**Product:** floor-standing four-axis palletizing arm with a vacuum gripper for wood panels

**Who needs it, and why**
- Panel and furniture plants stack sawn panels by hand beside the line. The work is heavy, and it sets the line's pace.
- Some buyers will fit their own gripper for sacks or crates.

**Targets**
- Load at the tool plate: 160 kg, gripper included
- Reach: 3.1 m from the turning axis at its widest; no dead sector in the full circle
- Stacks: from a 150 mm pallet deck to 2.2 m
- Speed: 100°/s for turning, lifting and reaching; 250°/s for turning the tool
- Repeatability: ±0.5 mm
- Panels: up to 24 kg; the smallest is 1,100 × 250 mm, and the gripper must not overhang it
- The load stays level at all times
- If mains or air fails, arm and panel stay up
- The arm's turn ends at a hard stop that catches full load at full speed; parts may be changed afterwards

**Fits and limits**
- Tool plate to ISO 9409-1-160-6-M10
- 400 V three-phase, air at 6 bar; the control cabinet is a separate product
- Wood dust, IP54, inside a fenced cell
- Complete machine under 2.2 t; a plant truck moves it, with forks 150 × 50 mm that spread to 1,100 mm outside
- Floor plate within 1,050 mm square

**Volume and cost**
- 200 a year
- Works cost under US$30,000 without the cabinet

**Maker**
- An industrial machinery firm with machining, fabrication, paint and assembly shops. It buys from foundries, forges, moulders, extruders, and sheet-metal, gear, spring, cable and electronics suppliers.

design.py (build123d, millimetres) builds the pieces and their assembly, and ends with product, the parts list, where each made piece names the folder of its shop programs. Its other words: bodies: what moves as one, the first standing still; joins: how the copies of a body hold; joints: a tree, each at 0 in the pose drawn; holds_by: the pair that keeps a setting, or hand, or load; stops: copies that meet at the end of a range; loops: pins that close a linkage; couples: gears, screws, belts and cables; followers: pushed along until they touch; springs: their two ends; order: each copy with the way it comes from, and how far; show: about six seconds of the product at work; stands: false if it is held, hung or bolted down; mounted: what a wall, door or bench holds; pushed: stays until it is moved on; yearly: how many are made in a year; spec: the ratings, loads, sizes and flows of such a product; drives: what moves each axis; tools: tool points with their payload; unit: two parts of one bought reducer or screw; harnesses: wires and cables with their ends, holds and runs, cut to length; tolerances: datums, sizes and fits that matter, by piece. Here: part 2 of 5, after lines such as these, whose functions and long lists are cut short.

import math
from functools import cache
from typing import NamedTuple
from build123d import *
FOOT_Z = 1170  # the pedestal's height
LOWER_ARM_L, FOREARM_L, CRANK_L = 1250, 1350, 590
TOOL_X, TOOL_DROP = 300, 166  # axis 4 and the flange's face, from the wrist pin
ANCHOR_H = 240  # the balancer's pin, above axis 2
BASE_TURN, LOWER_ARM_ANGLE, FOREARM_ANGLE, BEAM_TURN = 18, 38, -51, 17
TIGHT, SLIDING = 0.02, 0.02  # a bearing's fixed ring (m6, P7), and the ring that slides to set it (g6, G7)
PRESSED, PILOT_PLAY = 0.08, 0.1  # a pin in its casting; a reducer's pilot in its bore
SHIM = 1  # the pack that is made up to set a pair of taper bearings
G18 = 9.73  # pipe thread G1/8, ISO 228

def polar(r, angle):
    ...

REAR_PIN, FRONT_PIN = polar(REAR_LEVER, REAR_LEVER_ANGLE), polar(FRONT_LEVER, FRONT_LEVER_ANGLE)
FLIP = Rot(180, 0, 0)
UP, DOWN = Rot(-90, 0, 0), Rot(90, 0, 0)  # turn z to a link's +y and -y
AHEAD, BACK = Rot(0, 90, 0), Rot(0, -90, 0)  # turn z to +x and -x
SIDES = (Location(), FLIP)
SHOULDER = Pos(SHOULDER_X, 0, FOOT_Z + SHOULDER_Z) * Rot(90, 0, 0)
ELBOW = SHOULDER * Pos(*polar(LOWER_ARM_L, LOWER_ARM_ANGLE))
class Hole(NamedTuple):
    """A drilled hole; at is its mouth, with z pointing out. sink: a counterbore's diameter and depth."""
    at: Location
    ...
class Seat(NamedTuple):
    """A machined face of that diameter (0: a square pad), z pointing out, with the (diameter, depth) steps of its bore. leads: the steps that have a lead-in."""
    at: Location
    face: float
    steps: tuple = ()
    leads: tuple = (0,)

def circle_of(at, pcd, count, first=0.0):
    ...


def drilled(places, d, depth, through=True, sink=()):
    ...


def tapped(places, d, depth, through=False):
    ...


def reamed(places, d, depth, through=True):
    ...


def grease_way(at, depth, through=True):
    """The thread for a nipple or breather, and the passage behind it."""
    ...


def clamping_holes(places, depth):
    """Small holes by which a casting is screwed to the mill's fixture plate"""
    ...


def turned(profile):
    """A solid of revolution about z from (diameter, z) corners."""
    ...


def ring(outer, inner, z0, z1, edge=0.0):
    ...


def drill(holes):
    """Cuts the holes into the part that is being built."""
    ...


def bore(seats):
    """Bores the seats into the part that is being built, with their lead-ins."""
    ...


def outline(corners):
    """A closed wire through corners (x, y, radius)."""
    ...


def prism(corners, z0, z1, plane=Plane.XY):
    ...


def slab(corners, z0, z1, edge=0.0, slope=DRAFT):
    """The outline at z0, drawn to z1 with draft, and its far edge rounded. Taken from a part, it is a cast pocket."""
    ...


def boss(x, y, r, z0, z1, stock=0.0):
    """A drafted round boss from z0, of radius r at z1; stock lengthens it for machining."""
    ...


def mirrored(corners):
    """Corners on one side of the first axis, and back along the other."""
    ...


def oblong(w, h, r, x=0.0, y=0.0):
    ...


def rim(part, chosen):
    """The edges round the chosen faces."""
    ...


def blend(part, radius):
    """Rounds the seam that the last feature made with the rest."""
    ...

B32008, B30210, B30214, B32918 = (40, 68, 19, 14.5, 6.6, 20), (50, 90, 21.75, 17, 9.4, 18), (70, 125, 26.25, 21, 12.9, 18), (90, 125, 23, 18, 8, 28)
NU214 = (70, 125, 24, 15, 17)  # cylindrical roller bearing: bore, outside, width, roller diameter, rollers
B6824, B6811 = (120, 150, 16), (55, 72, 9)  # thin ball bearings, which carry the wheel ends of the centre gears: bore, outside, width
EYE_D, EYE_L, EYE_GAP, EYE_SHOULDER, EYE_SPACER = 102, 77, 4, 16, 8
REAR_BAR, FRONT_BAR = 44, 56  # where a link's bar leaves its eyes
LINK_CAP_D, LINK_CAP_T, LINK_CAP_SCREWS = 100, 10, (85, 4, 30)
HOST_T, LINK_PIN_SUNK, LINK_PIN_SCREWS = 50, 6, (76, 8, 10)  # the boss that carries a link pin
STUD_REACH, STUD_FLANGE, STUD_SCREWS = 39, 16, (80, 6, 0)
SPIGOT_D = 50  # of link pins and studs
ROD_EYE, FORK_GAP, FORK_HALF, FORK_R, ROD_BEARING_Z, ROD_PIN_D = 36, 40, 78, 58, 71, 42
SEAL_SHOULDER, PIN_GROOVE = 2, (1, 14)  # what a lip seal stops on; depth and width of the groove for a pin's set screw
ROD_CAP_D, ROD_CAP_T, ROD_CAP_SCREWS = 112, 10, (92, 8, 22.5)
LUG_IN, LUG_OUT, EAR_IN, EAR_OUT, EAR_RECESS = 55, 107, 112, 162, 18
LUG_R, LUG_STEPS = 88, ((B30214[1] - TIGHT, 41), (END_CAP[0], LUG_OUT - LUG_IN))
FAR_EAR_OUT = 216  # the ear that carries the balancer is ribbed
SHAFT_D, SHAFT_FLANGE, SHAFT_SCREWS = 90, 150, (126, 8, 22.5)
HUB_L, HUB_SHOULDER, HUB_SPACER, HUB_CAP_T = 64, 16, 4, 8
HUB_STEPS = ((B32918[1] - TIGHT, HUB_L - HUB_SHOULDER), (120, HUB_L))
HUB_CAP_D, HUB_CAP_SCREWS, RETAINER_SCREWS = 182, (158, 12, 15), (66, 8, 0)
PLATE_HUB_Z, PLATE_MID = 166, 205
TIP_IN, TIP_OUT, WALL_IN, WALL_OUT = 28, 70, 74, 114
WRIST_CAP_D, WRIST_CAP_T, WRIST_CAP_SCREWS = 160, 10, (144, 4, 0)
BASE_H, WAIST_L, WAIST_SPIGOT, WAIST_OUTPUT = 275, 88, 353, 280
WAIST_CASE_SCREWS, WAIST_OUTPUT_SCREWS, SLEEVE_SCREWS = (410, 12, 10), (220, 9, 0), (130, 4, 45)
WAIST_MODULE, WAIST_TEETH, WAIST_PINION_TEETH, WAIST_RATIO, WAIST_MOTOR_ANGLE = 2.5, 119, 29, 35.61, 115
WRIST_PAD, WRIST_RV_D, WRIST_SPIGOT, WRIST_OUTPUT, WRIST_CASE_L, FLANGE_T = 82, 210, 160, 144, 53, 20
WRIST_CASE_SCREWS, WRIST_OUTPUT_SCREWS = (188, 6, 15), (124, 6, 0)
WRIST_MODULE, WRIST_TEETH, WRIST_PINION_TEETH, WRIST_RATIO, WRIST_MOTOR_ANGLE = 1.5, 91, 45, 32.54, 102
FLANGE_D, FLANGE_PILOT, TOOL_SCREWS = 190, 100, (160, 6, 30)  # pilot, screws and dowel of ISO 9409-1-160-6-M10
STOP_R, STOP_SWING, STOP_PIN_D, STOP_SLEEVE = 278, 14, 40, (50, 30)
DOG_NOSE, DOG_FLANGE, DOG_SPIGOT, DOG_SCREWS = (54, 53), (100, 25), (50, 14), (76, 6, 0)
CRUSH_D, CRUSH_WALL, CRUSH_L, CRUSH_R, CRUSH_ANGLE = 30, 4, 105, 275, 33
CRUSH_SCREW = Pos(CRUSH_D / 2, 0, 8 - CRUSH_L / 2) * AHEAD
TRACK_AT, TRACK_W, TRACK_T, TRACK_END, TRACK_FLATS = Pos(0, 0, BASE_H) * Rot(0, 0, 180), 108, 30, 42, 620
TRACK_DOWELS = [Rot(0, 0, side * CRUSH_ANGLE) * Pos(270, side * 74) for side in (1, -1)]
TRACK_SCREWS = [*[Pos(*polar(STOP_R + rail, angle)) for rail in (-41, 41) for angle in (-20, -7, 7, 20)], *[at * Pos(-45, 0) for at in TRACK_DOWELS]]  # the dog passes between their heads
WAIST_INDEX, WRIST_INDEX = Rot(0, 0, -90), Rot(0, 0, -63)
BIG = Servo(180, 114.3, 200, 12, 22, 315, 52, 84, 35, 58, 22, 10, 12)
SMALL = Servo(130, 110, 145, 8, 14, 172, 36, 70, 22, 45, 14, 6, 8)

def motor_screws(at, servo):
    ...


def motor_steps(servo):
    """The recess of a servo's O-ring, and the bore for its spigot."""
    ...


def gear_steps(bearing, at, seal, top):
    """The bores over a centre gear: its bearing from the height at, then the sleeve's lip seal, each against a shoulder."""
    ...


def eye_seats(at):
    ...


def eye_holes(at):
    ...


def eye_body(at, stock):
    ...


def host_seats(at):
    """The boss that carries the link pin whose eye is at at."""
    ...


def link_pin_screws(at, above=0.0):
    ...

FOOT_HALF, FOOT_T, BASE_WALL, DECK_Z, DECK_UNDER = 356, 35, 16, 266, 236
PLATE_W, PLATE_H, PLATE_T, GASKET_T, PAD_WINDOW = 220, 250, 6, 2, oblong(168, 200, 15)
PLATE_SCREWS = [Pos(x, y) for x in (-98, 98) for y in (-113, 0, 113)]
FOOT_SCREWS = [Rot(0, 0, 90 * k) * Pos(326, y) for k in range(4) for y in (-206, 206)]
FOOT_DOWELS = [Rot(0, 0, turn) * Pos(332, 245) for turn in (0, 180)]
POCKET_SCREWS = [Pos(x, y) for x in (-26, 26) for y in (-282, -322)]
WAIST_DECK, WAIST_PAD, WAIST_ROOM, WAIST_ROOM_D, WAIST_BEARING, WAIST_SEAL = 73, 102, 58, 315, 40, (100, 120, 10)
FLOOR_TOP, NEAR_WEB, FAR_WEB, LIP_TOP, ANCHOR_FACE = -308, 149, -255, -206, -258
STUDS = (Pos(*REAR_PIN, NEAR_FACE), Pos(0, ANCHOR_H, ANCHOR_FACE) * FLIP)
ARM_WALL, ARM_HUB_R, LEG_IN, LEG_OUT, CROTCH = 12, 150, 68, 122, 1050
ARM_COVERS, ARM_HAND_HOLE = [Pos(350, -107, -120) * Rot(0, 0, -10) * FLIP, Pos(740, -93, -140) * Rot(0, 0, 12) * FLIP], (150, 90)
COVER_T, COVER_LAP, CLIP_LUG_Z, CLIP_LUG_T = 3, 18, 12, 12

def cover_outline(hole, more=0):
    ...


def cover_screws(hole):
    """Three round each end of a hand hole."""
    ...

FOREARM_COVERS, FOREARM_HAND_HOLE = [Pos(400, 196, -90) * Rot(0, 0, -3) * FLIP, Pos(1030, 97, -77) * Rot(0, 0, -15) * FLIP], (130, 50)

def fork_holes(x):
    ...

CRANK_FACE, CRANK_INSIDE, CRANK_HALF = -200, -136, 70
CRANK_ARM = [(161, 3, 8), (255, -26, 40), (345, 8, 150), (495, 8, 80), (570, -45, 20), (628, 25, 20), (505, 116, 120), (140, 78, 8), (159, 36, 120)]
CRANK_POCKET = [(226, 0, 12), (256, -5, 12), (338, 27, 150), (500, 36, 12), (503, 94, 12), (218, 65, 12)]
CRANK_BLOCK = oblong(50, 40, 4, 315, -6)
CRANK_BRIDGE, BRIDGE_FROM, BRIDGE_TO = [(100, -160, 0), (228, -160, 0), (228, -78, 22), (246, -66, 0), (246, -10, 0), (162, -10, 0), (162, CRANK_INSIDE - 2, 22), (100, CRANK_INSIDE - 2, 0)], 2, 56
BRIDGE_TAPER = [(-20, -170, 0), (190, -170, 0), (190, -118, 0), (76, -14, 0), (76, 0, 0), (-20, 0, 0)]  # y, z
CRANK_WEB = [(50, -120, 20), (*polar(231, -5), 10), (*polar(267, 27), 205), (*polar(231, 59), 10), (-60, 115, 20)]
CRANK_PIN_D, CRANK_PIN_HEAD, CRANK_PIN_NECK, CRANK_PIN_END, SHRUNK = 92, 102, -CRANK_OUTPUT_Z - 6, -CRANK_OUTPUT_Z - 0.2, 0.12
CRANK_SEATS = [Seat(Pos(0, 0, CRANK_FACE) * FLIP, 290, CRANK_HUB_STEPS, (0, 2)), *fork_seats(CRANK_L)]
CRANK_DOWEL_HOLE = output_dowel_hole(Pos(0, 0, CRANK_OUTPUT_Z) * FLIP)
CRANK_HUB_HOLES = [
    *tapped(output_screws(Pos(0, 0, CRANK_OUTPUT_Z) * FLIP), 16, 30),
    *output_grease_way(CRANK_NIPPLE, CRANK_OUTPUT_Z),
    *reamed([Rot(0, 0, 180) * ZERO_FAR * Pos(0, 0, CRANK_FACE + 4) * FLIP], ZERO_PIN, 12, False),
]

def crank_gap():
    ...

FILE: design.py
@cache
def crank_skin(stock=0.0):
    with BuildPart() as crank:
        for side in (1, -1):
            add(slab(CRANK_ARM, 0, side * CRANK_HALF, 6))
            add(slab(CRANK_POCKET, side * (CRANK_HALF + 1), side * 10, 8), mode=Mode.SUBTRACT)
            blend(crank, 4)
        add([boss(CRANK_L, 0, FORK_R, 0, side * FORK_HALF, stock) for side in (1, -1)])
        add([slab(CRANK_BLOCK, 0, z, 3) for z in (32, -32)])
        bridge = Rot(0, 0, BRIDGE_FROM) * Solid.revolve(Plane.XZ * Face(outline(CRANK_BRIDGE)), BRIDGE_TO - BRIDGE_FROM, Axis.Z)
        add(bridge & prism(BRIDGE_TAPER, 0, 300, Plane.YZ))
        add(slab(CRANK_WEB, CRANK_INSIDE - 2, CRANK_FACE + 4, 6))
        add([boss(0, 0, 142, CRANK_INSIDE - 2, CRANK_FACE, stock), boss(0, 0, 65, CRANK_INSIDE - 4, CRANK_INSIDE)])
    return crank.part


def make_crank():
    with BuildPart() as crank:
        add(crank_skin())
        add(crank_gap(), mode=Mode.SUBTRACT)
        bore(CRANK_SEATS)
        drill([*CRANK_HUB_HOLES, CRANK_DOWEL_HOLE, *fork_holes(CRANK_L)])
    return crank.part


ROD_SIDE = [(20, -30, 12), (290, 113, 780), (LOWER_ARM_L - 290, 113, 780), (LOWER_ARM_L - 20, -30, 12), (LOWER_ARM_L + 15, 32, 12), (LOWER_ARM_L - 272, 185, 852), (272, 185, 852), (-15, 32, 12)]
ROD_POCKET = [(88, 22, 15), (286, 127, 794), (LOWER_ARM_L - 286, 127, 794), (LOWER_ARM_L - 88, 22, 15), (LOWER_ARM_L - 68, 60, 15), (LOWER_ARM_L - 276, 171, 838), (276, 171, 838), (68, 60, 15)]
ROD_SEATS = [seat for x in (0, LOWER_ARM_L) for seat in (Seat(Pos(x, 0, ROD_EYE), 100, ((ROD_PIN_D, 2 * ROD_EYE),)), Seat(Pos(x, 0, -ROD_EYE) * FLIP, 100))]
ROD_CLAMPS = clamping_holes([Pos(LOWER_ARM_L / 2 + side * x, y, 12) for side in (1, -1) for x, y in ((515, 58), (150, 148))], 24)
ROD_SET_SCREWS = [Pos(x, 0) * Rot(0, 0, angle) * AHEAD for x, angle in ((0, 150), (LOWER_ARM_L, 30))]
ROD_HOLES = tapped([at * Pos(0, 0, 48) for at in ROD_SET_SCREWS], 12, 29, True)


@cache
def push_rod_casting(stock=0.0):
    with BuildPart() as rod:
        for side in (1, -1):
            add(slab(ROD_SIDE, 0, side * (ROD_EYE - 4), 6))
            add(slab(ROD_POCKET, side * ROD_EYE, side * 12, 8), mode=Mode.SUBTRACT)
            blend(rod, 3)
        add([boss(x, 0, 47, 0, side * ROD_EYE, stock) for x in (0, LOWER_ARM_L) for side in (1, -1)])
        blend(rod, 3)
    return rod.part


def make_push_rod():
    with BuildPart() as rod:
        add(push_rod_casting())
        bore(ROD_SEATS)
        drill([*ROD_HOLES, *ROD_CLAMPS])
    return rod.part


# ---------------------------------------------------------------- elbow plate and levelling links
PLATE_HALF = 22
PLATE_SIDE = [(-372, 312, 20), (-205, 178, 300), (95, 158, 330), (352, 300, 20), (428, 228, 20), (215, 62, 600), (25, -150, 106), (-128, -58, 106), (-215, 72, 330), (-425, 225, 20)]
PLATE_POCKETS = [[(-335, 250, 8), (-205, 152, 300), (-65, 140, 8), (-128, 50, 60), (-135, -10, 8), (-200, 92, 330), (-355, 205, 8)],
                 [(20, 138, 8), (105, 134, 200), (320, 252, 8), (352, 200, 8), (200, 82, 600), (125, 5, 8), (95, 85, 100)]]
PLATE_LUG = [(-215, 168, 2), (-100, 164, 2), (-112, 196, 8), (-205, 210, 8)]
REAR_PIVOT = Pos(*REAR_PIN, PLATE_MID + HOST_T / 2 + EYE_GAP)
FRONT_PIVOT = Pos(*FRONT_PIN, PLATE_MID - HOST_T / 2 - EYE_GAP) * FLIP


def hub_seats(at, face):
    return [Seat(at * Pos(0, 0, HUB_L), face, HUB_STEPS[:1]), Seat(at * FLIP, face, ((HUB_STEPS[1][0], HUB_SHOULDER),))]


def hub_holes(at):
    return tapped(circle_of(at * Pos(0, 0, HUB_L), *HUB_CAP_SCREWS), 8, 15)


ELBOW_PLATE_SEATS = [*hub_seats(Pos(0, 0, PLATE_HUB_Z), 204), *host_seats(REAR_PIVOT), *host_seats(FRONT_PIVOT)]
ELBOW_PLATE_HOLES = [*hub_holes(Pos(0, 0, PLATE_HUB_Z)), *tapped([*link_pin_screws(REAR_PIVOT), *link_pin_screws(FRONT_PIVOT)], 6, 15)]
ELBOW_PLATE_CLAMPS = clamping_holes([Pos(x, y, PLATE_MID + 12) for x, y in ((-285, 187), (-150, 62), (140, 70), (295, 198))], 24)


@cache
def elbow_plate_casting(stock=0.0):
    with BuildPart() as plate:
        for side in (1, -1):
            add(slab(PLATE_SIDE, PLATE_MID, PLATE_MID + side * PLATE_HALF, 10))
            add([slab(pocket, PLATE_MID + side * (PLATE_HALF + 1), PLATE_MID + side * 12, 6) for pocket in PLATE_POCKETS], mode=Mode.SUBTRACT)
            blend(plate, 3)
        add([boss(*pin, 61, PLATE_MID, PLATE_MID + side * HOST_T / 2, stock) for pin in (REAR_PIN, FRONT_PIN) for side in (1, -1)])
        blend(plate, 2)
        add([slab(PLATE_LUG, PLATE_MID, PLATE_MID + side * 11, 3) for side in (1, -1)])
        add([boss(0, 0, 99, PLATE_MID, hub, stock) for hub in (PLATE_HUB_Z + HUB_L, PLATE_HUB_Z)])
    return plate.part


def make_elbow_plate():
    with BuildPart() as plate:
        add(elbow_plate_casting())
        bore(ELBOW_PLATE_SEATS)
        drill([*ELBOW_PLATE_HOLES, *ELBOW_PLATE_CLAMPS])
    return plate.part


# A link is drawn about the middle of its bar. Both eyes of the rear link stand out to one side, those of the front link to opposite sides.
LINK_HALF, LINK_WEB, LINK_RIM = 18, 6, 10
REAR_DEPTHS, FRONT_DEPTHS = (36, 24, 44), (42, 24, 46)
REAR_EYES = (Pos(0, 0, -REAR_BAR), Pos(LOWER_ARM_L, 0, -REAR_BAR))
FRONT_EYES = (FLIP * Pos(0, 0, -FRONT_BAR), Pos(FOREARM_L, 0, -FRONT_BAR))
REAR_LINK = SHOULDER * REAR_PIVOT * Pos(0, 0, REAR_BAR) * Rot(0, 0, LOWER_ARM_ANGLE)
FRONT_LINK = ELBOW * FRONT_PIVOT * Pos(0, 0, FRONT_BAR) * FLIP * Rot(0, 0, FOREARM_ANGLE)


def link_casting(eyes, depths, stock=0.0):
    """A bar of I section; depths: half its depth at the first eye, in the middle and at the second."""
    length, (first, waist, last) = eyes[1].position.X, depths
    with BuildPart() as link:
        for side in (1, -1):
            add(slab(mirrored([(0, first, 6), (length / 2, waist, 6000), (length, last, 6)]), 0, side * LINK_HALF, 3))
            add(slab(mirrored([(70, first - LINK_RIM - 2, 12), (length / 2, waist - LINK_RIM, 6000), (length - 70, last - LINK_RIM - 2, 12)]), side * (LINK_HALF + 1), side * LINK_WEB, 5), mode=Mode.SUBTRACT)
            blend(link, 2)
        for at in eyes:
            add(eye_body(at, stock))
            blend(link, 2.5)
    return link.part


def levelling_link(eyes, depths):
    with BuildPart() as link:
        add(link_casting(eyes, depths))
        for at in eyes:
            bore(eye_seats(at))
            drill(eye_holes(at))
    return link.part


def make_rear_link():
    return levelling_link(REAR_EYES, REAR_DEPTHS)


def make_front_link():
    return levelling_link(FRONT_EYES, FRONT_DEPTHS)


# ---------------------------------------------------------------- wrist housing, drawn about the wrist pins
AXIS_4 = Pos(TOOL_X, -WRIST_PAD) * UP  # on the housing's underside
WRIST_ROOM, WRIST_DECK, WRIST_MOTOR_PAD, SLEEVE_SEAL = 48, 67, 77, (40, 52, 7)
LINER_SEAT, LINER_FLANGE, LINER_SCREWS = 80, (62, 4), (53, 2, 45)  # the boss for the cable liner
WRIST_GEAR_STEPS = gear_steps(B6811, WRIST_ROOM, SLEEVE_SEAL, LINER_SEAT)
WRIST_MOTOR = AXIS_4 * Pos(*polar(WRIST_MODULE * (WRIST_TEETH + WRIST_PINION_TEETH) / 2, WRIST_MOTOR_ANGLE), WRIST_MOTOR_PAD)
WRIST_PIVOT = Pos(*FRONT_PIN, FRONT_PIVOT.position.Z - 2 * FRONT_BAR)
WRIST_SIDE = [(0, -78, 10), (402, -78, 14), (414, 35, 300), (446, 275, 40), (365, 318, 30), (206, 132, 420), (0, 70, 10)]
WRIST_END = [(-90, 108, 0), (55, 108, 200), (209, 57, 80), (340, 57, 0), (340, 13, 0), (194, 13, 40), (35, -100, 60), (-90, -96, 0)]  # y, z
WRIST_INSIDE = [(-100, -100, 0), (75, -100, 0), (75, -62, 0), (170, -62, 15), (185, -15, 10), (392, -15, 12), (399, 37, 100), (396, 170, 25), (330, 195, 20), (290, 300, 0), (-100, 300, 0)]
WRIST_INSIDE_END = [(-110, 88, 0), (60, 88, 200), (166, 55, 20), (190, 33, 20), (310, 33, 0), (310, -80, 0), (-110, -80, 0)]  # side and front wall thicken toward the link's boss
FOREARM_WAY = [(115, 66, 0), (255, 205, 0), (115, 205, 0)]  # relieves the wall's inner edge, for the forearm 115 degrees below level
WRIST_PANEL = [(40, -60, 12), (378, -60, 85), (390, 40, 100), (408, 192, 10), (345, 188, 30), (318, 238, 6), (215, 118, 420), (40, 62, 8)]
WRIST_WINDOW = [(228, 72, 18), (368, 70, 30), (390, 165, 12), (335, 182, 40), (308, 212, 6), (210, 112, 18)]
WRIST_FRONT_WINDOW = [(-2, 52, 10), (150, 4, 8), (-2, -72, 10)]  # y, z
WRIST_FAR_WINDOW = [(20, 190, 0), (20, 22, 0), (165, 18, 30), (205, -15, 20), (380, -15, 25), (404, 190, 0)]
VALVE_BRACKET = Pos(204, WRIST_DECK - WRIST_PAD, 32) * UP
VALVE_BRACKET_SCREWS = [Pos(-8, 8), Pos(22, -12)]
WRIST_NIPPLE = AXIS_4 * Pos(*polar(58, 10), WRIST_DECK)
WRIST_WALLS = [side * Pos(0, 0, WALL_OUT) for side in SIDES]
WRIST_SEATS = [
    Seat(AXIS_4 * FLIP, 216, ((WRIST_SPIGOT + PILOT_PLAY, 12), (146, WRIST_ROOM), *WRIST_GEAR_STEPS), (0, 2, 4)),
    Seat(WRIST_MOTOR, 0, (*motor_steps(SMALL), (76, 59))),
    *[Seat(at, 166, ((B30210[1] + SLIDING, WALL_OUT - WALL_IN - SEAL_SHOULDER), (86, WALL_OUT - WALL_IN))) for at in WRIST_WALLS],
    *host_seats(WRIST_PIVOT),
]
WRIST_HOLES = [
    *tapped([at * FLIP for at in circle_of(AXIS_4, *WRIST_CASE_SCREWS)], 8, 15),
    *tapped(motor_screws(WRIST_MOTOR, SMALL), 8, 14),
    *tapped([at for wall in WRIST_WALLS for at in circle_of(wall, *WRIST_CAP_SCREWS)], 6, 15),
    *tapped(link_pin_screws(WRIST_PIVOT), 6, 15),
    *tapped([VALVE_BRACKET * at for at in VALVE_BRACKET_SCREWS], 6, 12),
    *tapped([WRIST_NIPPLE], G18, WRIST_DECK - WRIST_ROOM, True),
    *tapped(circle_of(AXIS_4 * Pos(0, 0, LINER_SEAT), *LINER_SCREWS), 4, 7.5),
    *tapped([Pos(406, -44, z) * Rot(0, 0, -6) * AHEAD for z in (-35, -50)], 4, 8),  # for the user's cable clips
]
WRIST_CLAMPS = clamping_holes([Pos(x, -62, z) * UP for x in (100, 155) for z in (-55, 45)], 16)


@cache
def wrist_casting(stock=0.0):
    with BuildPart() as wrist:
        add(prism(WRIST_SIDE, -120, 120))
        add(prism(WRIST_END, -100, 500, Plane.YZ), mode=Mode.INTERSECT)
        fillet(rim(wrist, lambda face: abs(face.normal_at().X) < 1e-6 and abs(face.normal_at().Z) > 0.5), 7)
        sunk = prism([(y, z - 5, r) for y, z, r in WRIST_END], -100, 500, Plane.YZ)
        add(slab(WRIST_PANEL, 120, 30).cut(sunk), mode=Mode.SUBTRACT)
        add(prism(WRIST_INSIDE, -120, 120) & prism(WRIST_INSIDE_END, -110, 500, Plane.YZ), mode=Mode.SUBTRACT)
        add(prism(WRIST_FRONT_WINDOW, 390, 500, Plane.YZ), mode=Mode.SUBTRACT)
        blend(wrist, 4)
        add(prism(WRIST_WINDOW, 0, 120), mode=Mode.SUBTRACT)
        blend(wrist, 3)
        add([prism(WRIST_FAR_WINDOW, -120, -70), prism(FOREARM_WAY, 0, TIP_OUT + 1)], mode=Mode.SUBTRACT)
        add([boss(0, 0, 81, side * WALL_IN, side * WALL_OUT, stock) for side in (1, -1)])
        top = WRIST_PIVOT.position.Z - EYE_GAP
        add([boss(*FRONT_PIN, 61, top - HOST_T / 2, z, stock) for z in (top, top - HOST_T)])
        add([AXIS_4 * ring(WRIST_RV_D, 0, -stock, 30), AXIS_4 * ring(LINER_FLANGE[0], 0, WRIST_DECK - 2, LINER_SEAT)])
        add(WRIST_MOTOR * prism(mirrored([(65, 65, 14), (-65, 65, 14)]), -70, stock))
    return wrist.part


def make_wrist_housing():
    with BuildPart() as wrist:
        add(wrist_casting())
        bore(WRIST_SEATS)
        drill([*WRIST_HOLES, *WRIST_CLAMPS])
    return wrist.part


# ---------------------------------------------------------------- shafts, pins and caps: (diameter, z) corners
def turned_piece(profile, holes=()):
    with BuildPart() as piece:
        with BuildSketch(Plane.XZ):
            with BuildLine():
                Polyline(*[(d / 2, z) for d, z in profile], close=True)
            make_face()
        revolve(axis=Axis.Z)
        if holes:
            drill(holes)
    return piece.part


def sleeve_profile(outer, inner, z0, z1, edge=0.5):
    return [(inner, z0), (outer - 2 * edge, z0), (outer, z0 + edge), (outer, z1 - edge), (outer - 2 * edge, z1), (inner, z1)]


def groove_profile(d, root, z0, z1):
    return [(d, z0), (root, z0), (root, z1), (d, z1)]


def cap_profile(d, thick, spigot, reach, recess):
    """A cap on z = 0, whose spigot bears on an outer ring; recess: the corners of its hollow, from the axis out."""
    return [*recess, (spigot - 1, -reach), (spigot - 0.15, 0.5 - reach), (spigot - 0.15, 0), (d, 0), (d, thick - 1), (d - 2, thick), (0, thick)]


EYE_BACKS = (EYE_SHOULDER + B32008[3], EYE_SHOULDER + B32008[3] + EYE_SPACER)  # the outer rings' backs
EYE_INNER = (EYE_BACKS[0] - B32008[2], EYE_BACKS[1] + B32008[2])
HUB_BACKS = (HUB_SHOULDER + B32918[3], HUB_SHOULDER + B32918[3] + HUB_SPACER)
HUB_INNER = (HUB_BACKS[0] - B32918[2], HUB_BACKS[1] + B32918[2])
LUG_BACK = LUG_OUT - LUG_STEPS[0][1]
LEG_BACK = LEG_OUT - LUG_STEPS[0][1]
WRIST_COLLAR = 87
WRIST_BACK = WRIST_COLLAR + B30210[2]
ANCHOR_PIVOT = STUDS[1] * Pos(0, 0, STUD_REACH)
BALANCER_Z = ANCHOR_FACE - STUD_REACH - EYE_L / 2
BALANCER_HUB_Z = -BALANCER_Z - HUB_L / 2
NUT_THREAD = (35, 1.5, 60, 70)  # for the KMK7 lock nut: diameter, pitch, from, to
JOURNAL = [(45, -EYE_GAP), (45, EYE_INNER[0] - 1), (44, EYE_INNER[0]), (40 - SLIDING, EYE_INNER[0]), (40 - SLIDING, 55.5), (39, 56.5), (32.6, 56.5), (32.6, 60), (35, 60), (35, 68.8), (32.6, 70), (0, 70)]
PIN_SEAT = LINK_PIN_SUNK - EYE_GAP - HOST_T

LINK_PIN = [(0, PIN_SEAT - 10), (94, PIN_SEAT - 10), (96, PIN_SEAT - 9), (96, PIN_SEAT), (SPIGOT_D - 0.04, PIN_SEAT), (SPIGOT_D - 0.04, -EYE_GAP - 1), (48, -EYE_GAP), *JOURNAL]
LINK_PIN_HOLES = drilled(link_pin_screws(Location(), 10), 6.6, 10, sink=(11, 5))
ANCHOR_STUD = [(0, -63), (48, -63), (SPIGOT_D - 0.04, -62), (SPIGOT_D - 0.04, -STUD_REACH), (104, -STUD_REACH), (104, STUD_FLANGE - STUD_REACH - 1), (102, STUD_FLANGE - STUD_REACH),
               (56, STUD_FLANGE - STUD_REACH), (56, -EYE_GAP - 1), (54, -EYE_GAP), *JOURNAL]
ANCHOR_STUD_HOLES = drilled(circle_of(Pos(0, 0, STUD_FLANGE - STUD_REACH), *STUD_SCREWS), 11, STUD_FLANGE)
LINK_SPACER = sleeve_profile(67.8, 60, *EYE_BACKS)
LINK_CAP_REACH = EYE_L - EYE_BACKS[1] - B32008[3]
LINK_CAP = cap_profile(LINK_CAP_D, LINK_CAP_T, B32008[1], LINK_CAP_REACH, [(0, -4), (57, -4), (57, -17), (64.4, -17), (64.4, -LINK_CAP_REACH)])
LINK_CAP_HOLES = drilled(circle_of(Pos(0, 0, LINK_CAP_T), *LINK_CAP_SCREWS), 6.6, LINK_CAP_T, sink=(11, 6))
# Rod and wrist pins slide into their eyes and are locked by set screws; the thread in their ends draws the cones on and the pin out
ROD_PIN_HALF = [(ROD_PIN_D - 2 * PIN_GROOVE[0], PIN_GROOVE[1] / 2), (ROD_PIN_D - SLIDING, PIN_GROOVE[1] / 2), (ROD_PIN_D - SLIDING, ROD_EYE - 1.5), (40 + TIGHT, ROD_EYE - 0.5),
                (40 + TIGHT, ROD_BEARING_Z - 2), (38, ROD_BEARING_Z - 1), (0, ROD_BEARING_Z - 1)]
ROD_PIN = [*[(d, -z) for d, z in reversed(ROD_PIN_HALF)], *ROD_PIN_HALF]
ROD_PIN_HOLES = tapped([side * Pos(0, 0, ROD_BEARING_Z - 1) for side in SIDES], 12, 20)
ROD_COLLAR = sleeve_profile(50, 40.1, ROD_EYE, ROD_BEARING_Z - B32008[2], 1)
ROD_CAP_REACH, WRIST_CAP_REACH = FORK_HALF - ROD_BEARING_Z - SHIM, WALL_OUT - WRIST_BACK - SHIM
ROD_CAP = cap_profile(ROD_CAP_D, ROD_CAP_T, B32008[1], ROD_CAP_REACH, [(0, -3), (59, -3), (59, -ROD_CAP_REACH)])
ROD_CAP_HOLES = drilled(circle_of(Pos(0, 0, ROD_CAP_T), *ROD_CAP_SCREWS), 6.6, ROD_CAP_T)
WRIST_PIN_GROOVE, WRIST_PIN_END = (50 - 2 * PIN_GROOVE[0], *[(TIP_IN + TIP_OUT + side * PIN_GROOVE[1]) / 2 for side in (-1, 1)]), 107.5
WRIST_PIN = [(0, TIP_IN + 1), (48, TIP_IN + 1), (50 - SLIDING, TIP_IN + 2), *groove_profile(50 - SLIDING, *WRIST_PIN_GROOVE), (50 - SLIDING, TIP_OUT), (70, TIP_OUT), (70, WRIST_COLLAR - 1), (68, WRIST_COLLAR),
             (50 + TIGHT, WRIST_COLLAR), (50 + TIGHT, WRIST_PIN_END - 1), (48, WRIST_PIN_END), (0, WRIST_PIN_END)]
WRIST_PIN_HOLES = tapped([Pos(0, 0, WRIST_PIN_END)], 12, 20)
WRIST_CAP = cap_profile(WRIST_CAP_D, WRIST_CAP_T, B30210[1], WRIST_CAP_REACH, [(0, -1), (78, -1), (78, -WRIST_CAP_REACH)])
WRIST_CAP_HOLES = drilled(circle_of(Pos(0, 0, WRIST_CAP_T), *WRIST_CAP_SCREWS), 6.6, WRIST_CAP_T, sink=(11, 6))
CRANK_PIN = [(0, LEG_BACK + 1), (68, LEG_BACK + 1), (70 + TIGHT, LEG_BACK + 2), (70 + TIGHT, LEG_BACK + NU214[2]), (82, LEG_BACK + NU214[2]), (SHAFT_D, LEG_BACK + 28), (SHAFT_D, -CRANK_INSIDE - 3),
             (CRANK_PIN_D - 1, -CRANK_INSIDE - 3), (CRANK_PIN_D + SHRUNK, -CRANK_INSIDE), (CRANK_PIN_D + SHRUNK, CRANK_PIN_NECK),
             (CRANK_PIN_HEAD, CRANK_PIN_NECK), (CRANK_PIN_HEAD, CRANK_PIN_END - 1), (CRANK_PIN_HEAD - 2, CRANK_PIN_END), (0, CRANK_PIN_END)]
HUB_SPACER_RING = sleeve_profile(124.8, 115, *HUB_BACKS)
HUB_REACH = HUB_L - HUB_BACKS[1] - B32918[3]
HUB_CAP = [*cap_profile(HUB_CAP_D, HUB_CAP_T, B32918[1], HUB_REACH, [(116.6, 1), (120, -2), (120, -HUB_REACH)])[:-1], (116.6, HUB_CAP_T)]
HUB_CAP_HOLES = drilled(circle_of(Pos(0, 0, HUB_CAP_T), *HUB_CAP_SCREWS), 9, HUB_CAP_T)
RETAINER_PILOT, RETAINER_GROOVE = 45, (111, HUB_L + 2, HUB_L + 6)  # the pilot centres the retainer, whose O-ring runs in the cap
RETAINER = [(0, HUB_INNER[1] - 4), (RETAINER_PILOT - 1, HUB_INNER[1] - 4), (RETAINER_PILOT - 0.06, HUB_INNER[1] - 3.5), (RETAINER_PILOT - 0.06, HUB_INNER[1]),
            (100, HUB_INNER[1]), (100, HUB_L), (116, HUB_L), *groove_profile(116, *RETAINER_GROOVE), (116, HUB_L + 9), (114, HUB_L + 10), (0, HUB_L + 10)]
HUB_NIPPLE = Pos(0, 0, HUB_L + 10)
RETAINER_HOLES = [*drilled(circle_of(HUB_NIPPLE, *RETAINER_SCREWS), 9, HUB_L + 10 - HUB_INNER[1]), *tapped([HUB_NIPPLE], G18, HUB_L + 14 - HUB_INNER[1], True)]
SLEEVE_TOP, WRIST_SLEEVE_TOP = BASE_H + WAIST_L + WAIST_DECK - 0.5, TOOL_DROP - WRIST_PAD + WRIST_DECK + 2
WAIST_GROOVE, WRIST_GROOVE = (99, BASE_H + 3, BASE_H + 7), (40, 22, 24.8)  # for O-rings in the reducers' bores: root, from, to
# Each sleeve ends in the cone that DIN 3760 asks for its seal's lip
WAIST_SLEEVE = [(96, DECK_UNDER - 8), (144, DECK_UNDER - 8), (146, DECK_UNDER - 7), (146, DECK_UNDER), (103.94, DECK_UNDER), *groove_profile(103.94, *WAIST_GROOVE),
                (103.94, BASE_H + 13), (100, BASE_H + 17), (100, SLEEVE_TOP - 8), (94.5, SLEEVE_TOP), (91, SLEEVE_TOP), (88, SLEEVE_TOP - 3), (88, DECK_UNDER - 4)]
WAIST_SLEEVE_HOLES = drilled(circle_of(Pos(0, 0, DECK_UNDER - 8) * FLIP, *SLEEVE_SCREWS), 6.6, 8)
WRIST_SLEEVE = [(33, 6), (39, 6), (40 + PRESSED, 7), (40 + PRESSED, FLANGE_T - 3), (42.9, FLANGE_T - 3), *groove_profile(42.9, *WRIST_GROOVE), (42.9, 29), (40, 32),
                (40, WRIST_SLEEVE_TOP - 5), (36.5, WRIST_SLEEVE_TOP), (34, WRIST_SLEEVE_TOP), (33, WRIST_SLEEVE_TOP - 1)]
# The liner stands still in the wrist sleeve and reaches into the beam, so that hose and cable touch nothing that turns: (diameter, z, radius) corners
LINER_D, LINER_BORE, LINER_L, LINER_BELL = 31, 25, 188, (44, 12)
CABLE_LINER = [(LINER_D - 1.6, -LINER_L, 0), (LINER_D - 0.6, -LINER_L, 0), (LINER_D, 1 - LINER_L, 0), (LINER_D, 0, 0), (LINER_FLANGE[0], 0, 0), (*LINER_FLANGE, 0), (LINER_BELL[0], LINER_FLANGE[1], 0),
               (LINER_BELL[0], LINER_BELL[1] - 0.5, 0), (LINER_BELL[0] - 1, LINER_BELL[1], 0), (LINER_BELL[0] - 2, LINER_BELL[1], 0), (LINER_BORE, LINER_BELL[1] - 2, 9), (LINER_BORE, 2 - LINER_L, 5)]
CABLE_LINER_HOLES = drilled(circle_of(Pos(0, 0, LINER_FLANGE[1]), *LINER_SCREWS), 4.5, LINER_FLANGE[1])
TOOL_DOWEL = Pos(TOOL_SCREWS[0] / 2, 0)
TOOL_FLANGE = [(40, 6), (FLANGE_PILOT, 6), (FLANGE_PILOT, 0.5), (FLANGE_PILOT + 1, 0), (FLANGE_D - 2, 0), (FLANGE_D, 1), (FLANGE_D, FLANGE_T - 1), (FLANGE_D - 2, FLANGE_T),
               (WRIST_OUTPUT + 1, FLANGE_T), (WRIST_OUTPUT, FLANGE_T - 0.5), (WRIST_OUTPUT, FLANGE_T - 3), (41, FLANGE_T - 3), (40, FLANGE_T - 3.5)]
TOOL_FLANGE_HOLES = [*drilled(circle_of(FLIP, *WRIST_OUTPUT_SCREWS), 11, FLANGE_T - 3, sink=(17, 11)), *tapped(circle_of(FLIP, *TOOL_SCREWS), 10, FLANGE_T, True), Hole(TOOL_DOWEL * FLIP, 10, FLANGE_T, "ream")]
FLANGE_INDEX = tapped([Rot(0, 0, -BEAM_TURN) * WRIST_INDEX * Pos(FLANGE_D / 2, 0, FLANGE_T / 2) * AHEAD], 6, 6)  # takes a pointer when axis 4 is zeroed


def shaft_profile(ear, hub):
    """An elbow shaft: the forearm's journal, the flange in the ear that ends at ear, and the journal of the hub that begins at hub."""
    seat, inner, end = ear - EAR_RECESS, LUG_BACK + B30214[2] + SHIM, hub + HUB_INNER[1] - SHIM
    return [(0, LUG_BACK + 2), (68, LUG_BACK + 2), (70 - SLIDING, LUG_BACK + 3), (70 - SLIDING, inner), (88, inner), (SHAFT_D - 0.04, inner + 2), (SHAFT_D - 0.04, seat), (SHAFT_FLANGE, seat), (SHAFT_FLANGE, ear),
            (SHAFT_FLANGE - 2, ear + 1), (104, ear + 1), (100, ear + 3), (100, hub + HUB_INNER[0] - 1.5), (98.5, hub + HUB_INNER[0]), (SHAFT_D - SLIDING, hub + HUB_INNER[0]), (SHAFT_D - SLIDING, end - 1),
            (SHAFT_D - 2, end), (RETAINER_PILOT + 1, end), (RETAINER_PILOT, end - 0.5), (RETAINER_PILOT, end - 5), (0, end - 5)]


def shaft_holes(ear, hub):
    return [*drilled(circle_of(Pos(0, 0, ear + 1), *SHAFT_SCREWS), 11, EAR_RECESS + 1, sink=(17, 11)), *tapped(circle_of(Pos(0, 0, hub + HUB_INNER[1] - SHIM), *RETAINER_SCREWS), 8, 15)]


def shaft_passages(hub):
    """Lead the grease from the retainer's nipple to between the hub's bearings."""
    floor, middle = hub + HUB_INNER[1] - SHIM - 5, hub + sum(HUB_BACKS) / 2
    return [*drilled([Pos(0, 0, floor)], 8, floor - middle + 4, False), *drilled([Pos(0, 0, middle) * Rot(0, 0, 22.5) * Pos(SHAFT_D / 2, 0) * AHEAD], 5, SHAFT_D / 2 - 2)]


def make_plate_shaft():
    return turned_piece(shaft_profile(EAR_OUT, PLATE_HUB_Z), [*shaft_holes(EAR_OUT, PLATE_HUB_Z), *shaft_passages(PLATE_HUB_Z)])


def make_balancer_shaft():
    return turned_piece(shaft_profile(FAR_EAR_OUT, BALANCER_HUB_Z), [*shaft_holes(FAR_EAR_OUT, BALANCER_HUB_Z), *shaft_passages(BALANCER_HUB_Z)])


def make_link_pin():
    return turned_piece(LINK_PIN, LINK_PIN_HOLES)


def make_anchor_stud():
    return turned_piece(ANCHOR_STUD, ANCHOR_STUD_HOLES)


def make_link_spacer():
    return turned_piece(LINK_SPACER)


def make_link_cap():
    return turned_piece(LINK_CAP, LINK_CAP_HOLES)


def make_rod_pin():
    return turned_piece(ROD_PIN, ROD_PIN_HOLES)


def make_rod_collar():
    return turned_piece(ROD_COLLAR)


def make_rod_cap():
    return turned_piece(ROD_CAP, ROD_CAP_HOLES)


def make_wrist_pin():
    return turned_piece(WRIST_PIN, WRIST_PIN_HOLES)


def make_wrist_cap():
    return turned_piece(WRIST_CAP, WRIST_CAP_HOLES)


def make_crank_pin():
    return turned_piece(CRANK_PIN)


def make_hub_spacer():
    return turned_piece(HUB_SPACER_RING)


def make_hub_cap():
    return turned_piece(HUB_CAP, HUB_CAP_HOLES)


def make_retainer():
    return turned_piece(RETAINER, RETAINER_HOLES)


def make_waist_sleeve():
    return turned_piece(WAIST_SLEEVE, WAIST_SLEEVE_HOLES)


def make_wrist_sleeve():
    return turned_piece(WRIST_SLEEVE)


def make_cable_liner():
    with BuildPart() as liner:
        revolve(Plane.XZ * Face(outline([(d / 2, z, r) for d, z, r in CABLE_LINER])), Axis.Z)
        drill(CABLE_LINER_HOLES)
    return liner.part


def make_tool_flange():
    return turned_piece(TOOL_FLANGE, [*TOOL_FLANGE_HOLES, *FLANGE_INDEX])


# ---------------------------------------------------------------- stop of axis 1
# The pin stands on a shoe of T section. Its slots, from below: width, depth, how far they reach past the tubes' middles, corner radius
NECK_SLOT, FOOT_SLOT = (44, TRACK_T, CRUSH_L / 2, 6.5), (56, 12.1, 28, 6.5)
SHOE = ((FOOT_SLOT[0] - 1, FOOT_SLOT[1] - 0.1), (NECK_SLOT[0] - 0.2, TRACK_T + 0.5))  # width and height of foot and neck
STOP_PIN_L = SHOE[1][1] + STOP_SLEEVE[1] + 0.5
TRACK_HOLES = [*drilled([Pos(0, 0, TRACK_T) * at for at in TRACK_SCREWS], 13, TRACK_T), *reamed([Pos(0, 0, TRACK_T) * at for at in TRACK_DOWELS], 20.2, TRACK_T)]
DOG = [(0, -DOG_SPIGOT[1]), (DOG_SPIGOT[0] - 2, -DOG_SPIGOT[1]), (DOG_SPIGOT[0] - 0.04, 1 - DOG_SPIGOT[1]), (DOG_SPIGOT[0] - 0.04, 0), (DOG_FLANGE[0], 0), (DOG_FLANGE[0], DOG_FLANGE[1] - 0.5),
       (DOG_FLANGE[0] - 1, DOG_FLANGE[1]), (DOG_NOSE[0], DOG_FLANGE[1]), (DOG_NOSE[0], DOG_NOSE[1] - 1), (DOG_NOSE[0] - 2, DOG_NOSE[1]), (0, DOG_NOSE[1])]
DOG_SUNK, CRUSH_HOLES = 12.5, drilled([CRUSH_SCREW], 5.5, CRUSH_D)
DOG_HOLES = drilled(circle_of(Pos(0, 0, DOG_FLANGE[1]), *DOG_SCREWS), 13, DOG_FLANGE[1], sink=(19, DOG_SUNK))


def curved_bar(width, angle, beyond, corner=0.0):
    """A face that curves about axis 1, evenly to both sides of x; its ends lie that far beyond the rays at the angle."""
    with BuildSketch() as bar:
        Circle(STOP_R + width / 2)
        Circle(STOP_R - width / 2, mode=Mode.SUBTRACT)
        with Locations((-beyond / math.sin(math.radians(angle)), 0)):
            Polygon((0, 0), polar(3 * STOP_R, -angle), polar(3 * STOP_R, angle), align=None, mode=Mode.INTERSECT)
        if corner:
            fillet(bar.vertices(), corner)
    return bar.face()


def shoe_face(width, more=0.0):
    """Its ends meet the crush tubes squarely; more widens it all round."""
    return Pos(-STOP_R, 0) * curved_bar(width + 2 * more, CRUSH_ANGLE - STOP_SWING, more - CRUSH_L / 2, 3 + more)


def track_face():
    """Its corners follow the base's deck."""
    with BuildSketch() as plate:
        add(curved_bar(TRACK_W, CRUSH_ANGLE, CRUSH_L / 2 + TRACK_END))
        Rectangle(TRACK_FLATS, TRACK_FLATS, 45, mode=Mode.INTERSECT)
        fillet(plate.vertices(), 10)
    return plate.face()


def make_stop_track():
    with BuildPart() as track:
        extrude(track_face(), TRACK_T, dir=(0, 0, 1))
        for width, depth, beyond, corner in (NECK_SLOT, FOOT_SLOT):
            extrude(curved_bar(width, CRUSH_ANGLE, beyond, corner), depth, dir=(0, 0, 1), mode=Mode.SUBTRACT)
        drill(TRACK_HOLES)
    return track.part


def make_stop_pin():
    with BuildPart() as pin:
        for width, high in SHOE:
            extrude(shoe_face(width), high, dir=(0, 0, 1))
        add(ring(STOP_PIN_D, 0, 1, STOP_PIN_L, 1))
    return pin.part


def make_crush_tube():
    with BuildPart() as tube:
        add(ring(CRUSH_D, CRUSH_D - 2 * CRUSH_WALL, -CRUSH_L / 2, CRUSH_L / 2))
        drill(CRUSH_HOLES)
    return tube.part


def make_stop_dog():
    return turned_piece(DOG, DOG_HOLES)


# ---------------------------------------------------------------- pinions, drawn on their motors
BACKLASH = 0.1
WAIST_PINION_Z, WRIST_PINION_Z = (-68, -44), (-46, -29)
KEYWAY = {10: 3.3, 6: 2.8}  # depth in the hub, DIN 6885


def gear_face(module, teeth):
    """Involute teeth of 20 degrees, one of them on +x."""
    pitch, pressure = module * teeth / 2, math.radians(20)
    base, root, tip = pitch * math.cos(pressure), pitch - 1.25 * module, pitch + module
    start = max(base, root)

    def flank(r, k, side):
        roll = math.acos(min(base / r, 1))
        half = (math.pi * module / 2 - BACKLASH) / (2 * pitch) + math.tan(pressure) - pressure - math.tan(roll) + roll
        return polar(r, 360 * k / teeth + side * math.degrees(half))

    edges = []
    for k in range(teeth):
        for side in (-1, 1):
            edges.append(Edge.make_three_point_arc(*[flank(r, k, side) for r in (start, (start + tip) / 2, tip)]))
            edges += [Edge.make_line(flank(root, k, side), flank(start, k, side))] if start > root else []
        edges += [Edge.make_line(flank(tip, k, -1), flank(tip, k, 1)), Edge.make_line(flank(root, k, 1), flank(root, k + 1, -1))]
    return Face(Wire.combine(edges, 1e-6)[0])


def pinion_profile(servo, module, teeth, span):
    """The blank."""
    tip, hub = module * (teeth + 2), servo.shaft + 18
    return [(servo.shaft, span[0]), (tip, span[0]), (tip, span[1]), (hub, span[1]), (hub, -servo.shoulder - 1), (hub - 2, -servo.shoulder), (servo.shaft + 1, -servo.shoulder), (servo.shaft, -servo.shoulder - 0.5)]


def keyway(servo, z0, z1):
    return Solid.make_box(servo.shaft / 2 + KEYWAY[servo.key], servo.key, z1 - z0, Plane((0, -servo.key / 2, z0)))


def pinion(servo, module, teeth, span):
    with BuildPart() as gear:
        add(turned(pinion_profile(servo, module, teeth + 1, span)))
        extrude(gear_face(module, teeth), 100, dir=(0, 0, -1), mode=Mode.INTERSECT)
        add(keyway(servo, span[0], 0), mode=Mode.SUBTRACT)
    return gear.part


def make_waist_pinion():
    return pinion(BIG, WAIST_MODULE, WAIST_PINION_TEETH, WAIST_PINION_Z)


def make_wrist_pinion():
    return pinion(SMALL, WRIST_MODULE, WRIST_PINION_TEETH, WRIST_PINION_Z)


# ---------------------------------------------------------------- spring balancer, from the elbow toward its pin
TO_ANCHOR = Vector(0, ANCHOR_H) - Vector(*polar(LOWER_ARM_L, LOWER_ARM_ANGLE))
BALANCER_L, BALANCER_ANGLE = TO_ANCHOR.length, math.degrees(math.atan2(TO_ANCHOR.Y, TO_ANCHOR.X))
BALANCER = ELBOW * Pos(0, 0, BALANCER_Z) * Rot(0, 0, BALANCER_ANGLE)
TUBE_D, TUBE_WALL, TUBE_FROM, TUBE_TO, HEAD_SPIGOT, HEAD_ROOM = 216, 6.4, 145, 873, 30, 144
TUBE_BORE = TUBE_D - 2 * TUBE_WALL  # honed
TUBE_PLUG = TUBE_BORE - PILOT_PLAY  # head and guide
# Two nested springs: outside, wire, active coils. 49 N/mm together: 5.7 kN upright, 20 kN at 100 degrees, 55 mm short of solid.
# The outer's shear stress runs from 190 to 700 MPa, and swings by 290 in a pick cycle
OUTER_SPRING, INNER_SPRING, SPRING_FREE = (196, 21, 12), (146, 16, 15.5), 765
SPRING_STOCK = 0.2  # ground off each end
SPRING_PILOT, SPRING_STEP_D, SPRING_STEP = 110, 150, 8  # the inner spring stands on the steps that centre the outer
SPRING_GUIDE = (108, 4, 290)  # a greased tube that keeps the inner spring from buckling: diameter, wall, length
BUSH_D, BUSH_L, WIPER_D, WIPER_L = 39, 40, 45, 7
EYE_NECK, ROD_D, ROD_L, ROD_FLATS, JAM_NUT, PISTON_T, GUIDE_T = 92, 35, 675, (30, 16), 12, 25, 14
# With the arm upright the piston is 5 mm off the head, so the tube cages its springs; two jack screws take their pull off the pins
PISTON_AT, JACK_TOP = BALANCER_L - EYE_NECK - JAM_NUT - 6 - ROD_L, 92
JACKS = [Pos(0, 0, z) * BACK for z in (58, -58)]
SPRING_FROM, SPRING_TO = PISTON_AT - 20, TUBE_TO - GUIDE_T
SPRING_FITTED = math.floor(10 * (SPRING_TO - SPRING_FROM)) / 10
HEAD_HUB, ROD_EYE_AT = FLIP * Pos(0, 0, -HUB_L / 2), FLIP * Pos(0, 0, -EYE_L / 2)
HEAD_SEATS = hub_seats(HEAD_HUB, 190)
GUIDE_TO, GUIDE_PILOT = TUBE_TO + 6, SPRING_GUIDE[0] - 2 * SPRING_GUIDE[1] - 0.5
GUIDE_FROM = GUIDE_TO - WIPER_L - BUSH_L
GUIDE = [(BUSH_D, GUIDE_FROM), (GUIDE_PILOT - 2, GUIDE_FROM), (GUIDE_PILOT, GUIDE_FROM + 2), (GUIDE_PILOT, SPRING_TO - SPRING_STEP), (SPRING_STEP_D, SPRING_TO - SPRING_STEP), (SPRING_STEP_D, SPRING_TO),
         (TUBE_PLUG - 2, SPRING_TO), (TUBE_PLUG, SPRING_TO + 1), (TUBE_PLUG, TUBE_TO), (TUBE_D, TUBE_TO), (TUBE_D, GUIDE_TO - 1), (TUBE_D - 2, GUIDE_TO),
         (WIPER_D + 1, GUIDE_TO), (WIPER_D, GUIDE_TO - 0.5), (WIPER_D, GUIDE_TO - WIPER_L), (BUSH_D + 1, GUIDE_TO - WIPER_L), (BUSH_D, GUIDE_TO - WIPER_L - 0.5)]
PISTON_D, BAND_GROOVE = TUBE_BORE - 1.2, (TUBE_BORE - 3, -40, -25)
PISTON = [(24.5, -20 - PISTON_T), (PISTON_D - 2, -20 - PISTON_T), (PISTON_D, -19 - PISTON_T), *groove_profile(PISTON_D, *BAND_GROOVE), (PISTON_D, -21), (PISTON_D - 2, -20), (SPRING_STEP_D, -20),
          (SPRING_STEP_D, SPRING_STEP - 20), (SPRING_PILOT, SPRING_STEP - 20), (SPRING_PILOT, -2), (SPRING_PILOT - 2, 0), (24.5, 0)]
# The air crosses the piston by six holes, with under 10 N at full speed; only the rod's 0.3 litres go in and out, through a filter
PISTON_HOLES, BREATHER = drilled(circle_of(Location(), 76, 6), 16, 20 + PISTON_T), Pos(36, 0, GUIDE_TO)
GUIDE_HOLES = grease_way(BREATHER, GUIDE_TO - GUIDE_FROM)
ROD_END = ROD_L + 6 + JAM_NUT + 36
ROD_THREADS = ((24, 3, -72, -6), (24, 3, ROD_L + 6, ROD_END))
PISTON_ROD = [(0, -72), (20, -72), (24, -70), (24, -6), (20, -6), (20, 0), (33, 0), (ROD_D, 1), (ROD_D, ROD_L - 1), (33, ROD_L), (20, ROD_L), (20, ROD_L + 6), (24, ROD_L + 6), (24, ROD_END - 2), (20, ROD_END), (0, ROD_END)]
ROD_FLAT_FACES = [Rot(0, 0, turn) * Pos(ROD_FLATS[0] / 2, 0, ROD_L - ROD_FLATS[1]) * AHEAD for turn in (0, 180)]
ROD_EYE_SEATS = [*eye_seats(ROD_EYE_AT), Seat(Pos(-EYE_NECK, 0) * BACK, 60)]
ROD_EYE_HOLES = [*eye_holes(ROD_EYE_AT), *tapped([Pos(-EYE_NECK, 0) * BACK], 24, 38)]


def tube_screws(d):
    return [Rot(0, 0, 45 * k + 22.5) * Pos(d / 2, 0, TUBE_FROM + HEAD_SPIGOT / 2) * AHEAD for k in range(8)]


HEAD_JIG_HOLES = [*tapped([AHEAD * at for at in tube_screws(TUBE_BORE)], 10, 18), *tapped([Pos(102, 0) * at for at in JACKS], 16, 32, True)]
TUBE_HOLES = drilled(tube_screws(TUBE_D), 10.5, TUBE_WALL + 1)


def balancer_head_casting(stock=0.0):
    with BuildPart() as head:
        for side in (1, -1):
            add([boss(0, 0, 93, 0, side * HUB_L / 2, stock), slab(mirrored([(20, 88, 0), (125, 92, 0)]), 0, side * 16, 6)])
        rim, spigot, end = TUBE_D + 14, TUBE_PLUG + 2 * stock, TUBE_FROM + HEAD_SPIGOT + stock
        add(AHEAD * turned([(0, 99), (rim - 20, 106), (rim - 6, 109), (rim, 116), (rim, TUBE_FROM + stock), (spigot, TUBE_FROM + 1.2 * stock), (spigot, end), (HEAD_ROOM, end), (HEAD_ROOM - 4, 135), (HEAD_ROOM - 24, 125), (0, 125)]))
    return head.part


def make_balancer_head():
    with BuildPart() as head:
        add(balancer_head_casting())
        bore(HEAD_SEATS)
        drill([*hub_holes(HEAD_HUB), *HEAD_JIG_HOLES])
    return head.part


def balancer_eye_casting(stock=0.0):
    with BuildPart() as eye:
        add([boss(0, 0, EYE_D / 2, 0, side * EYE_L / 2, stock) for side in (1, -1)])
        add(BACK * turned([(0, 20), (68, 20), (52, EYE_NECK + stock), (0, EYE_NECK + 1.3 * stock)]))
    return eye.part


def make_balancer_eye():
    with BuildPart() as eye:
        add(balancer_eye_casting())
        bore(ROD_EYE_SEATS)
        drill(ROD_EYE_HOLES)
    return eye.part


def make_balancer_tube():
    return turned_piece([(TUBE_BORE, TUBE_FROM), (TUBE_D, TUBE_FROM), (TUBE_D, TUBE_TO), (TUBE_BORE, TUBE_TO)], TUBE_HOLES)


def make_rod_guide():
    return turned_piece(GUIDE, GUIDE_HOLES)


def make_spring_guide():
    d, wall, length = SPRING_GUIDE
    return turned_piece([(d - 2 * wall, 0), (d, 0), (d, length), (d - 2 * wall, length)])


def make_piston():
    return turned_piece(PISTON, PISTON_HOLES)


def make_piston_rod():
    with BuildPart() as rod:
        add(turned_piece(PISTON_ROD))
        with Locations(*ROD_FLAT_FACES):  # for a spanner
            Box(ROD_FLATS[1], ROD_D, ROD_D, align=(Align.MAX, Align.CENTER, Align.MIN), mode=Mode.SUBTRACT)
    return rod.part


def coil_spring(outside, wire, fitted):
    """Its end lies at z = 0 as coiled, before it is ground."""
    inside, end = outside - 2 * wire, SPRING_STOCK + fitted
    return turned_piece([(inside, SPRING_STOCK), (outside, SPRING_STOCK), (outside, end), (inside, end)])


def make_outer_spring():
    return coil_spring(*OUTER_SPRING[:2], SPRING_FITTED)


def make_inner_spring():
    return coil_spring(*INNER_SPRING[:2], SPRING_FITTED - 2 * SPRING_STEP)


# ---------------------------------------------------------------- plates, tubes and brackets
def flat_piece(corners, thick, windows=(), holes=()):
    with BuildPart() as piece:
        add(prism(corners, 0, thick))
        for window in windows:
            add(prism(window, 0, thick), mode=Mode.SUBTRACT)
        if holes:
            drill(holes)
    return piece.part


def box_tube(w, h, wall, length, holes=()):
    with BuildPart() as tube:
        with BuildSketch():
            RectangleRounded(w, h, 2 * wall)
            RectangleRounded(w - 2 * wall, h - 2 * wall, wall, mode=Mode.SUBTRACT)
        extrude(amount=length)
        if holes:
            drill(holes)
    return tube.part


PEDESTAL_HALF, POST, POST_WALL, SOLE_T, TOP_T, PANEL_T, GUSSET_T = 328, 100, 6, 20, 23, 2, 12  # the top is faced after welding
POST_AT, POST_L, RAIL_L = PEDESTAL_HALF - POST / 2, FOOT_Z - SOLE_T - TOP_T, 2 * (PEDESTAL_HALF - POST)
RAIL_Z, PANEL_ROWS, PANEL_X, PANEL_Z = (290, 1036), (303, 509, 715, 921), 298, (255, 1135)
PANEL_SCREWS = [*[(x, z) for x in (-PANEL_X, PANEL_X) for z in PANEL_ROWS], *[(0, z) for z in RAIL_Z]]
PEDESTAL_SIDES = [Rot(0, 0, BASE_TURN + 90 * k) for k in range(4)]
SOLE_HOLES = drilled([Rot(0, 0, 90 * k) * Pos(420, y, SOLE_T) for k in range(4) for y in (0, 420)], 26, SOLE_T)  # for M24 floor anchors
TOP_W = 780
TOP_OUTLINE = oblong(TOP_W, TOP_W, 60)  # closed, as the floor of the base's cable room
TOP_HOLES = [*tapped([Pos(0, 0, TOP_T) * at for at in FOOT_SCREWS], 20, TOP_T, True), *reamed([Pos(0, 0, TOP_T) * at for at in FOOT_DOWELS], 16, TOP_T)]
POST_HOLES = tapped([at for z in PANEL_ROWS for at in (Pos(PANEL_X - POST_AT, -POST / 2, z - SOLE_T) * DOWN, Pos(POST / 2, POST_AT - PANEL_X, z - SOLE_T) * AHEAD)], 6, POST_WALL, True)
RAIL_HOLES = tapped([Pos(0, -POST / 2, RAIL_L / 2) * DOWN], 6, POST_WALL, True)
POCKET_TUBE, POCKET_Y, POCKET_ARM_T = (100, 200, 6, 100), -436, 25
POCKET_ARM_HOLES = drilled([Pos(0, 0, POCKET_ARM_T) * at for at in POCKET_SCREWS], 13.5, POCKET_ARM_T)


def make_pedestal_sole():
    return flat_piece(oblong(940, 940, 40), SOLE_T, [oblong(420, 420, 60)], SOLE_HOLES)


def make_pedestal_top():
    return flat_piece(TOP_OUTLINE, TOP_T, holes=TOP_HOLES)


def make_pedestal_post():
    return box_tube(POST, POST, POST_WALL, POST_L, POST_HOLES)


def make_pedestal_rail():
    return box_tube(POST, POST, POST_WALL, RAIL_L, RAIL_HOLES)


def make_gusset():
    return flat_piece([(0, 0, 0), (125, 0, 0), (125, 20, 6), (16, 230, 6), (0, 230, 0)], GUSSET_T)

def make_pedestal_panel():
    return flat_piece(oblong(2 * PEDESTAL_HALF - 12, PANEL_Z[1] - PANEL_Z[0], 5, 0, sum(PANEL_Z) / 2), PANEL_T, holes=drilled([Pos(x, z, PANEL_T) for x, z in PANEL_SCREWS], 7.5, PANEL_T))


def make_fork_pocket():
    return box_tube(*POCKET_TUBE)


def make_pocket_arm():
    return flat_piece(oblong(100, 300, 20, 0, -412), POCKET_ARM_T, holes=POCKET_ARM_HOLES)


def hand_cover(hole):
    return flat_piece(cover_outline(hole), COVER_T, holes=drilled([Pos(0, 0, COVER_T) * at for at in cover_screws(hole)], 5.5, COVER_T))


def make_arm_cover():
    return hand_cover(ARM_HAND_HOLE)


def make_forearm_cover():
    return hand_cover(FOREARM_HAND_HOLE)


SOCKETS = [Pos(x, 12, PLATE_T) for x in (42, -42)]  # power, signals: heavy-duty size 16B
SOCKET_SCREWS = [Pos(x, y) for x in (-16, 16) for y in (-51.5, 51.5)]
AIR_INLET = Pos(55, 84, PLATE_T)
BOARD_W, BOARD_H, BOARD_T, BOARD_LIFT = 100, 46, 1.6, 10
BOARD_AT = Pos(0, -68, -BOARD_LIFT) * FLIP
BOARD_SCREWS = [Pos(x, y) for x in (-45, 45) for y in (-18, 18)]
CELL_HOLDER_HOLES = [Pos(-23.2, -3, BOARD_T), Pos(23.2, -15, BOARD_T)]
EARTH_STUD = Pos(-50, 84) * FLIP
CONNECTOR_PLATE_TAPS = [
    *tapped([at * screw for at in SOCKETS for screw in SOCKET_SCREWS], 4, PLATE_T, True),
    *tapped([BOARD_AT * at * Pos(0, 0, -BOARD_LIFT) for at in BOARD_SCREWS], 3, PLATE_T, True),
    *tapped([EARTH_STUD], 6, PLATE_T, True),
]


def make_connector_plate():
    plain = [*drilled([Pos(0, 0, PLATE_T) * at for at in PLATE_SCREWS], 6.6, PLATE_T), *drilled([AIR_INLET], 16.5, PLATE_T)]
    return flat_piece(oblong(PLATE_W, PLATE_H, 10), PLATE_T, [oblong(35, 86, 3, at.position.X, at.position.Y) for at in SOCKETS], [*plain, *CONNECTOR_PLATE_TAPS])


def make_plate_gasket():
    return flat_piece(oblong(PLATE_W, PLATE_H, 10), GASKET_T, [PAD_WINDOW], drilled([Pos(0, 0, GASKET_T) * at for at in PLATE_SCREWS], 6.6, GASKET_T))


def make_battery_board():
    return flat_piece(oblong(BOARD_W, BOARD_H, 0), BOARD_T, holes=[*drilled([Pos(0, 0, BOARD_T) * at for at in BOARD_SCREWS], 3.2, BOARD_T), *drilled(CELL_HOLDER_HOLES, 2.6, BOARD_T)])
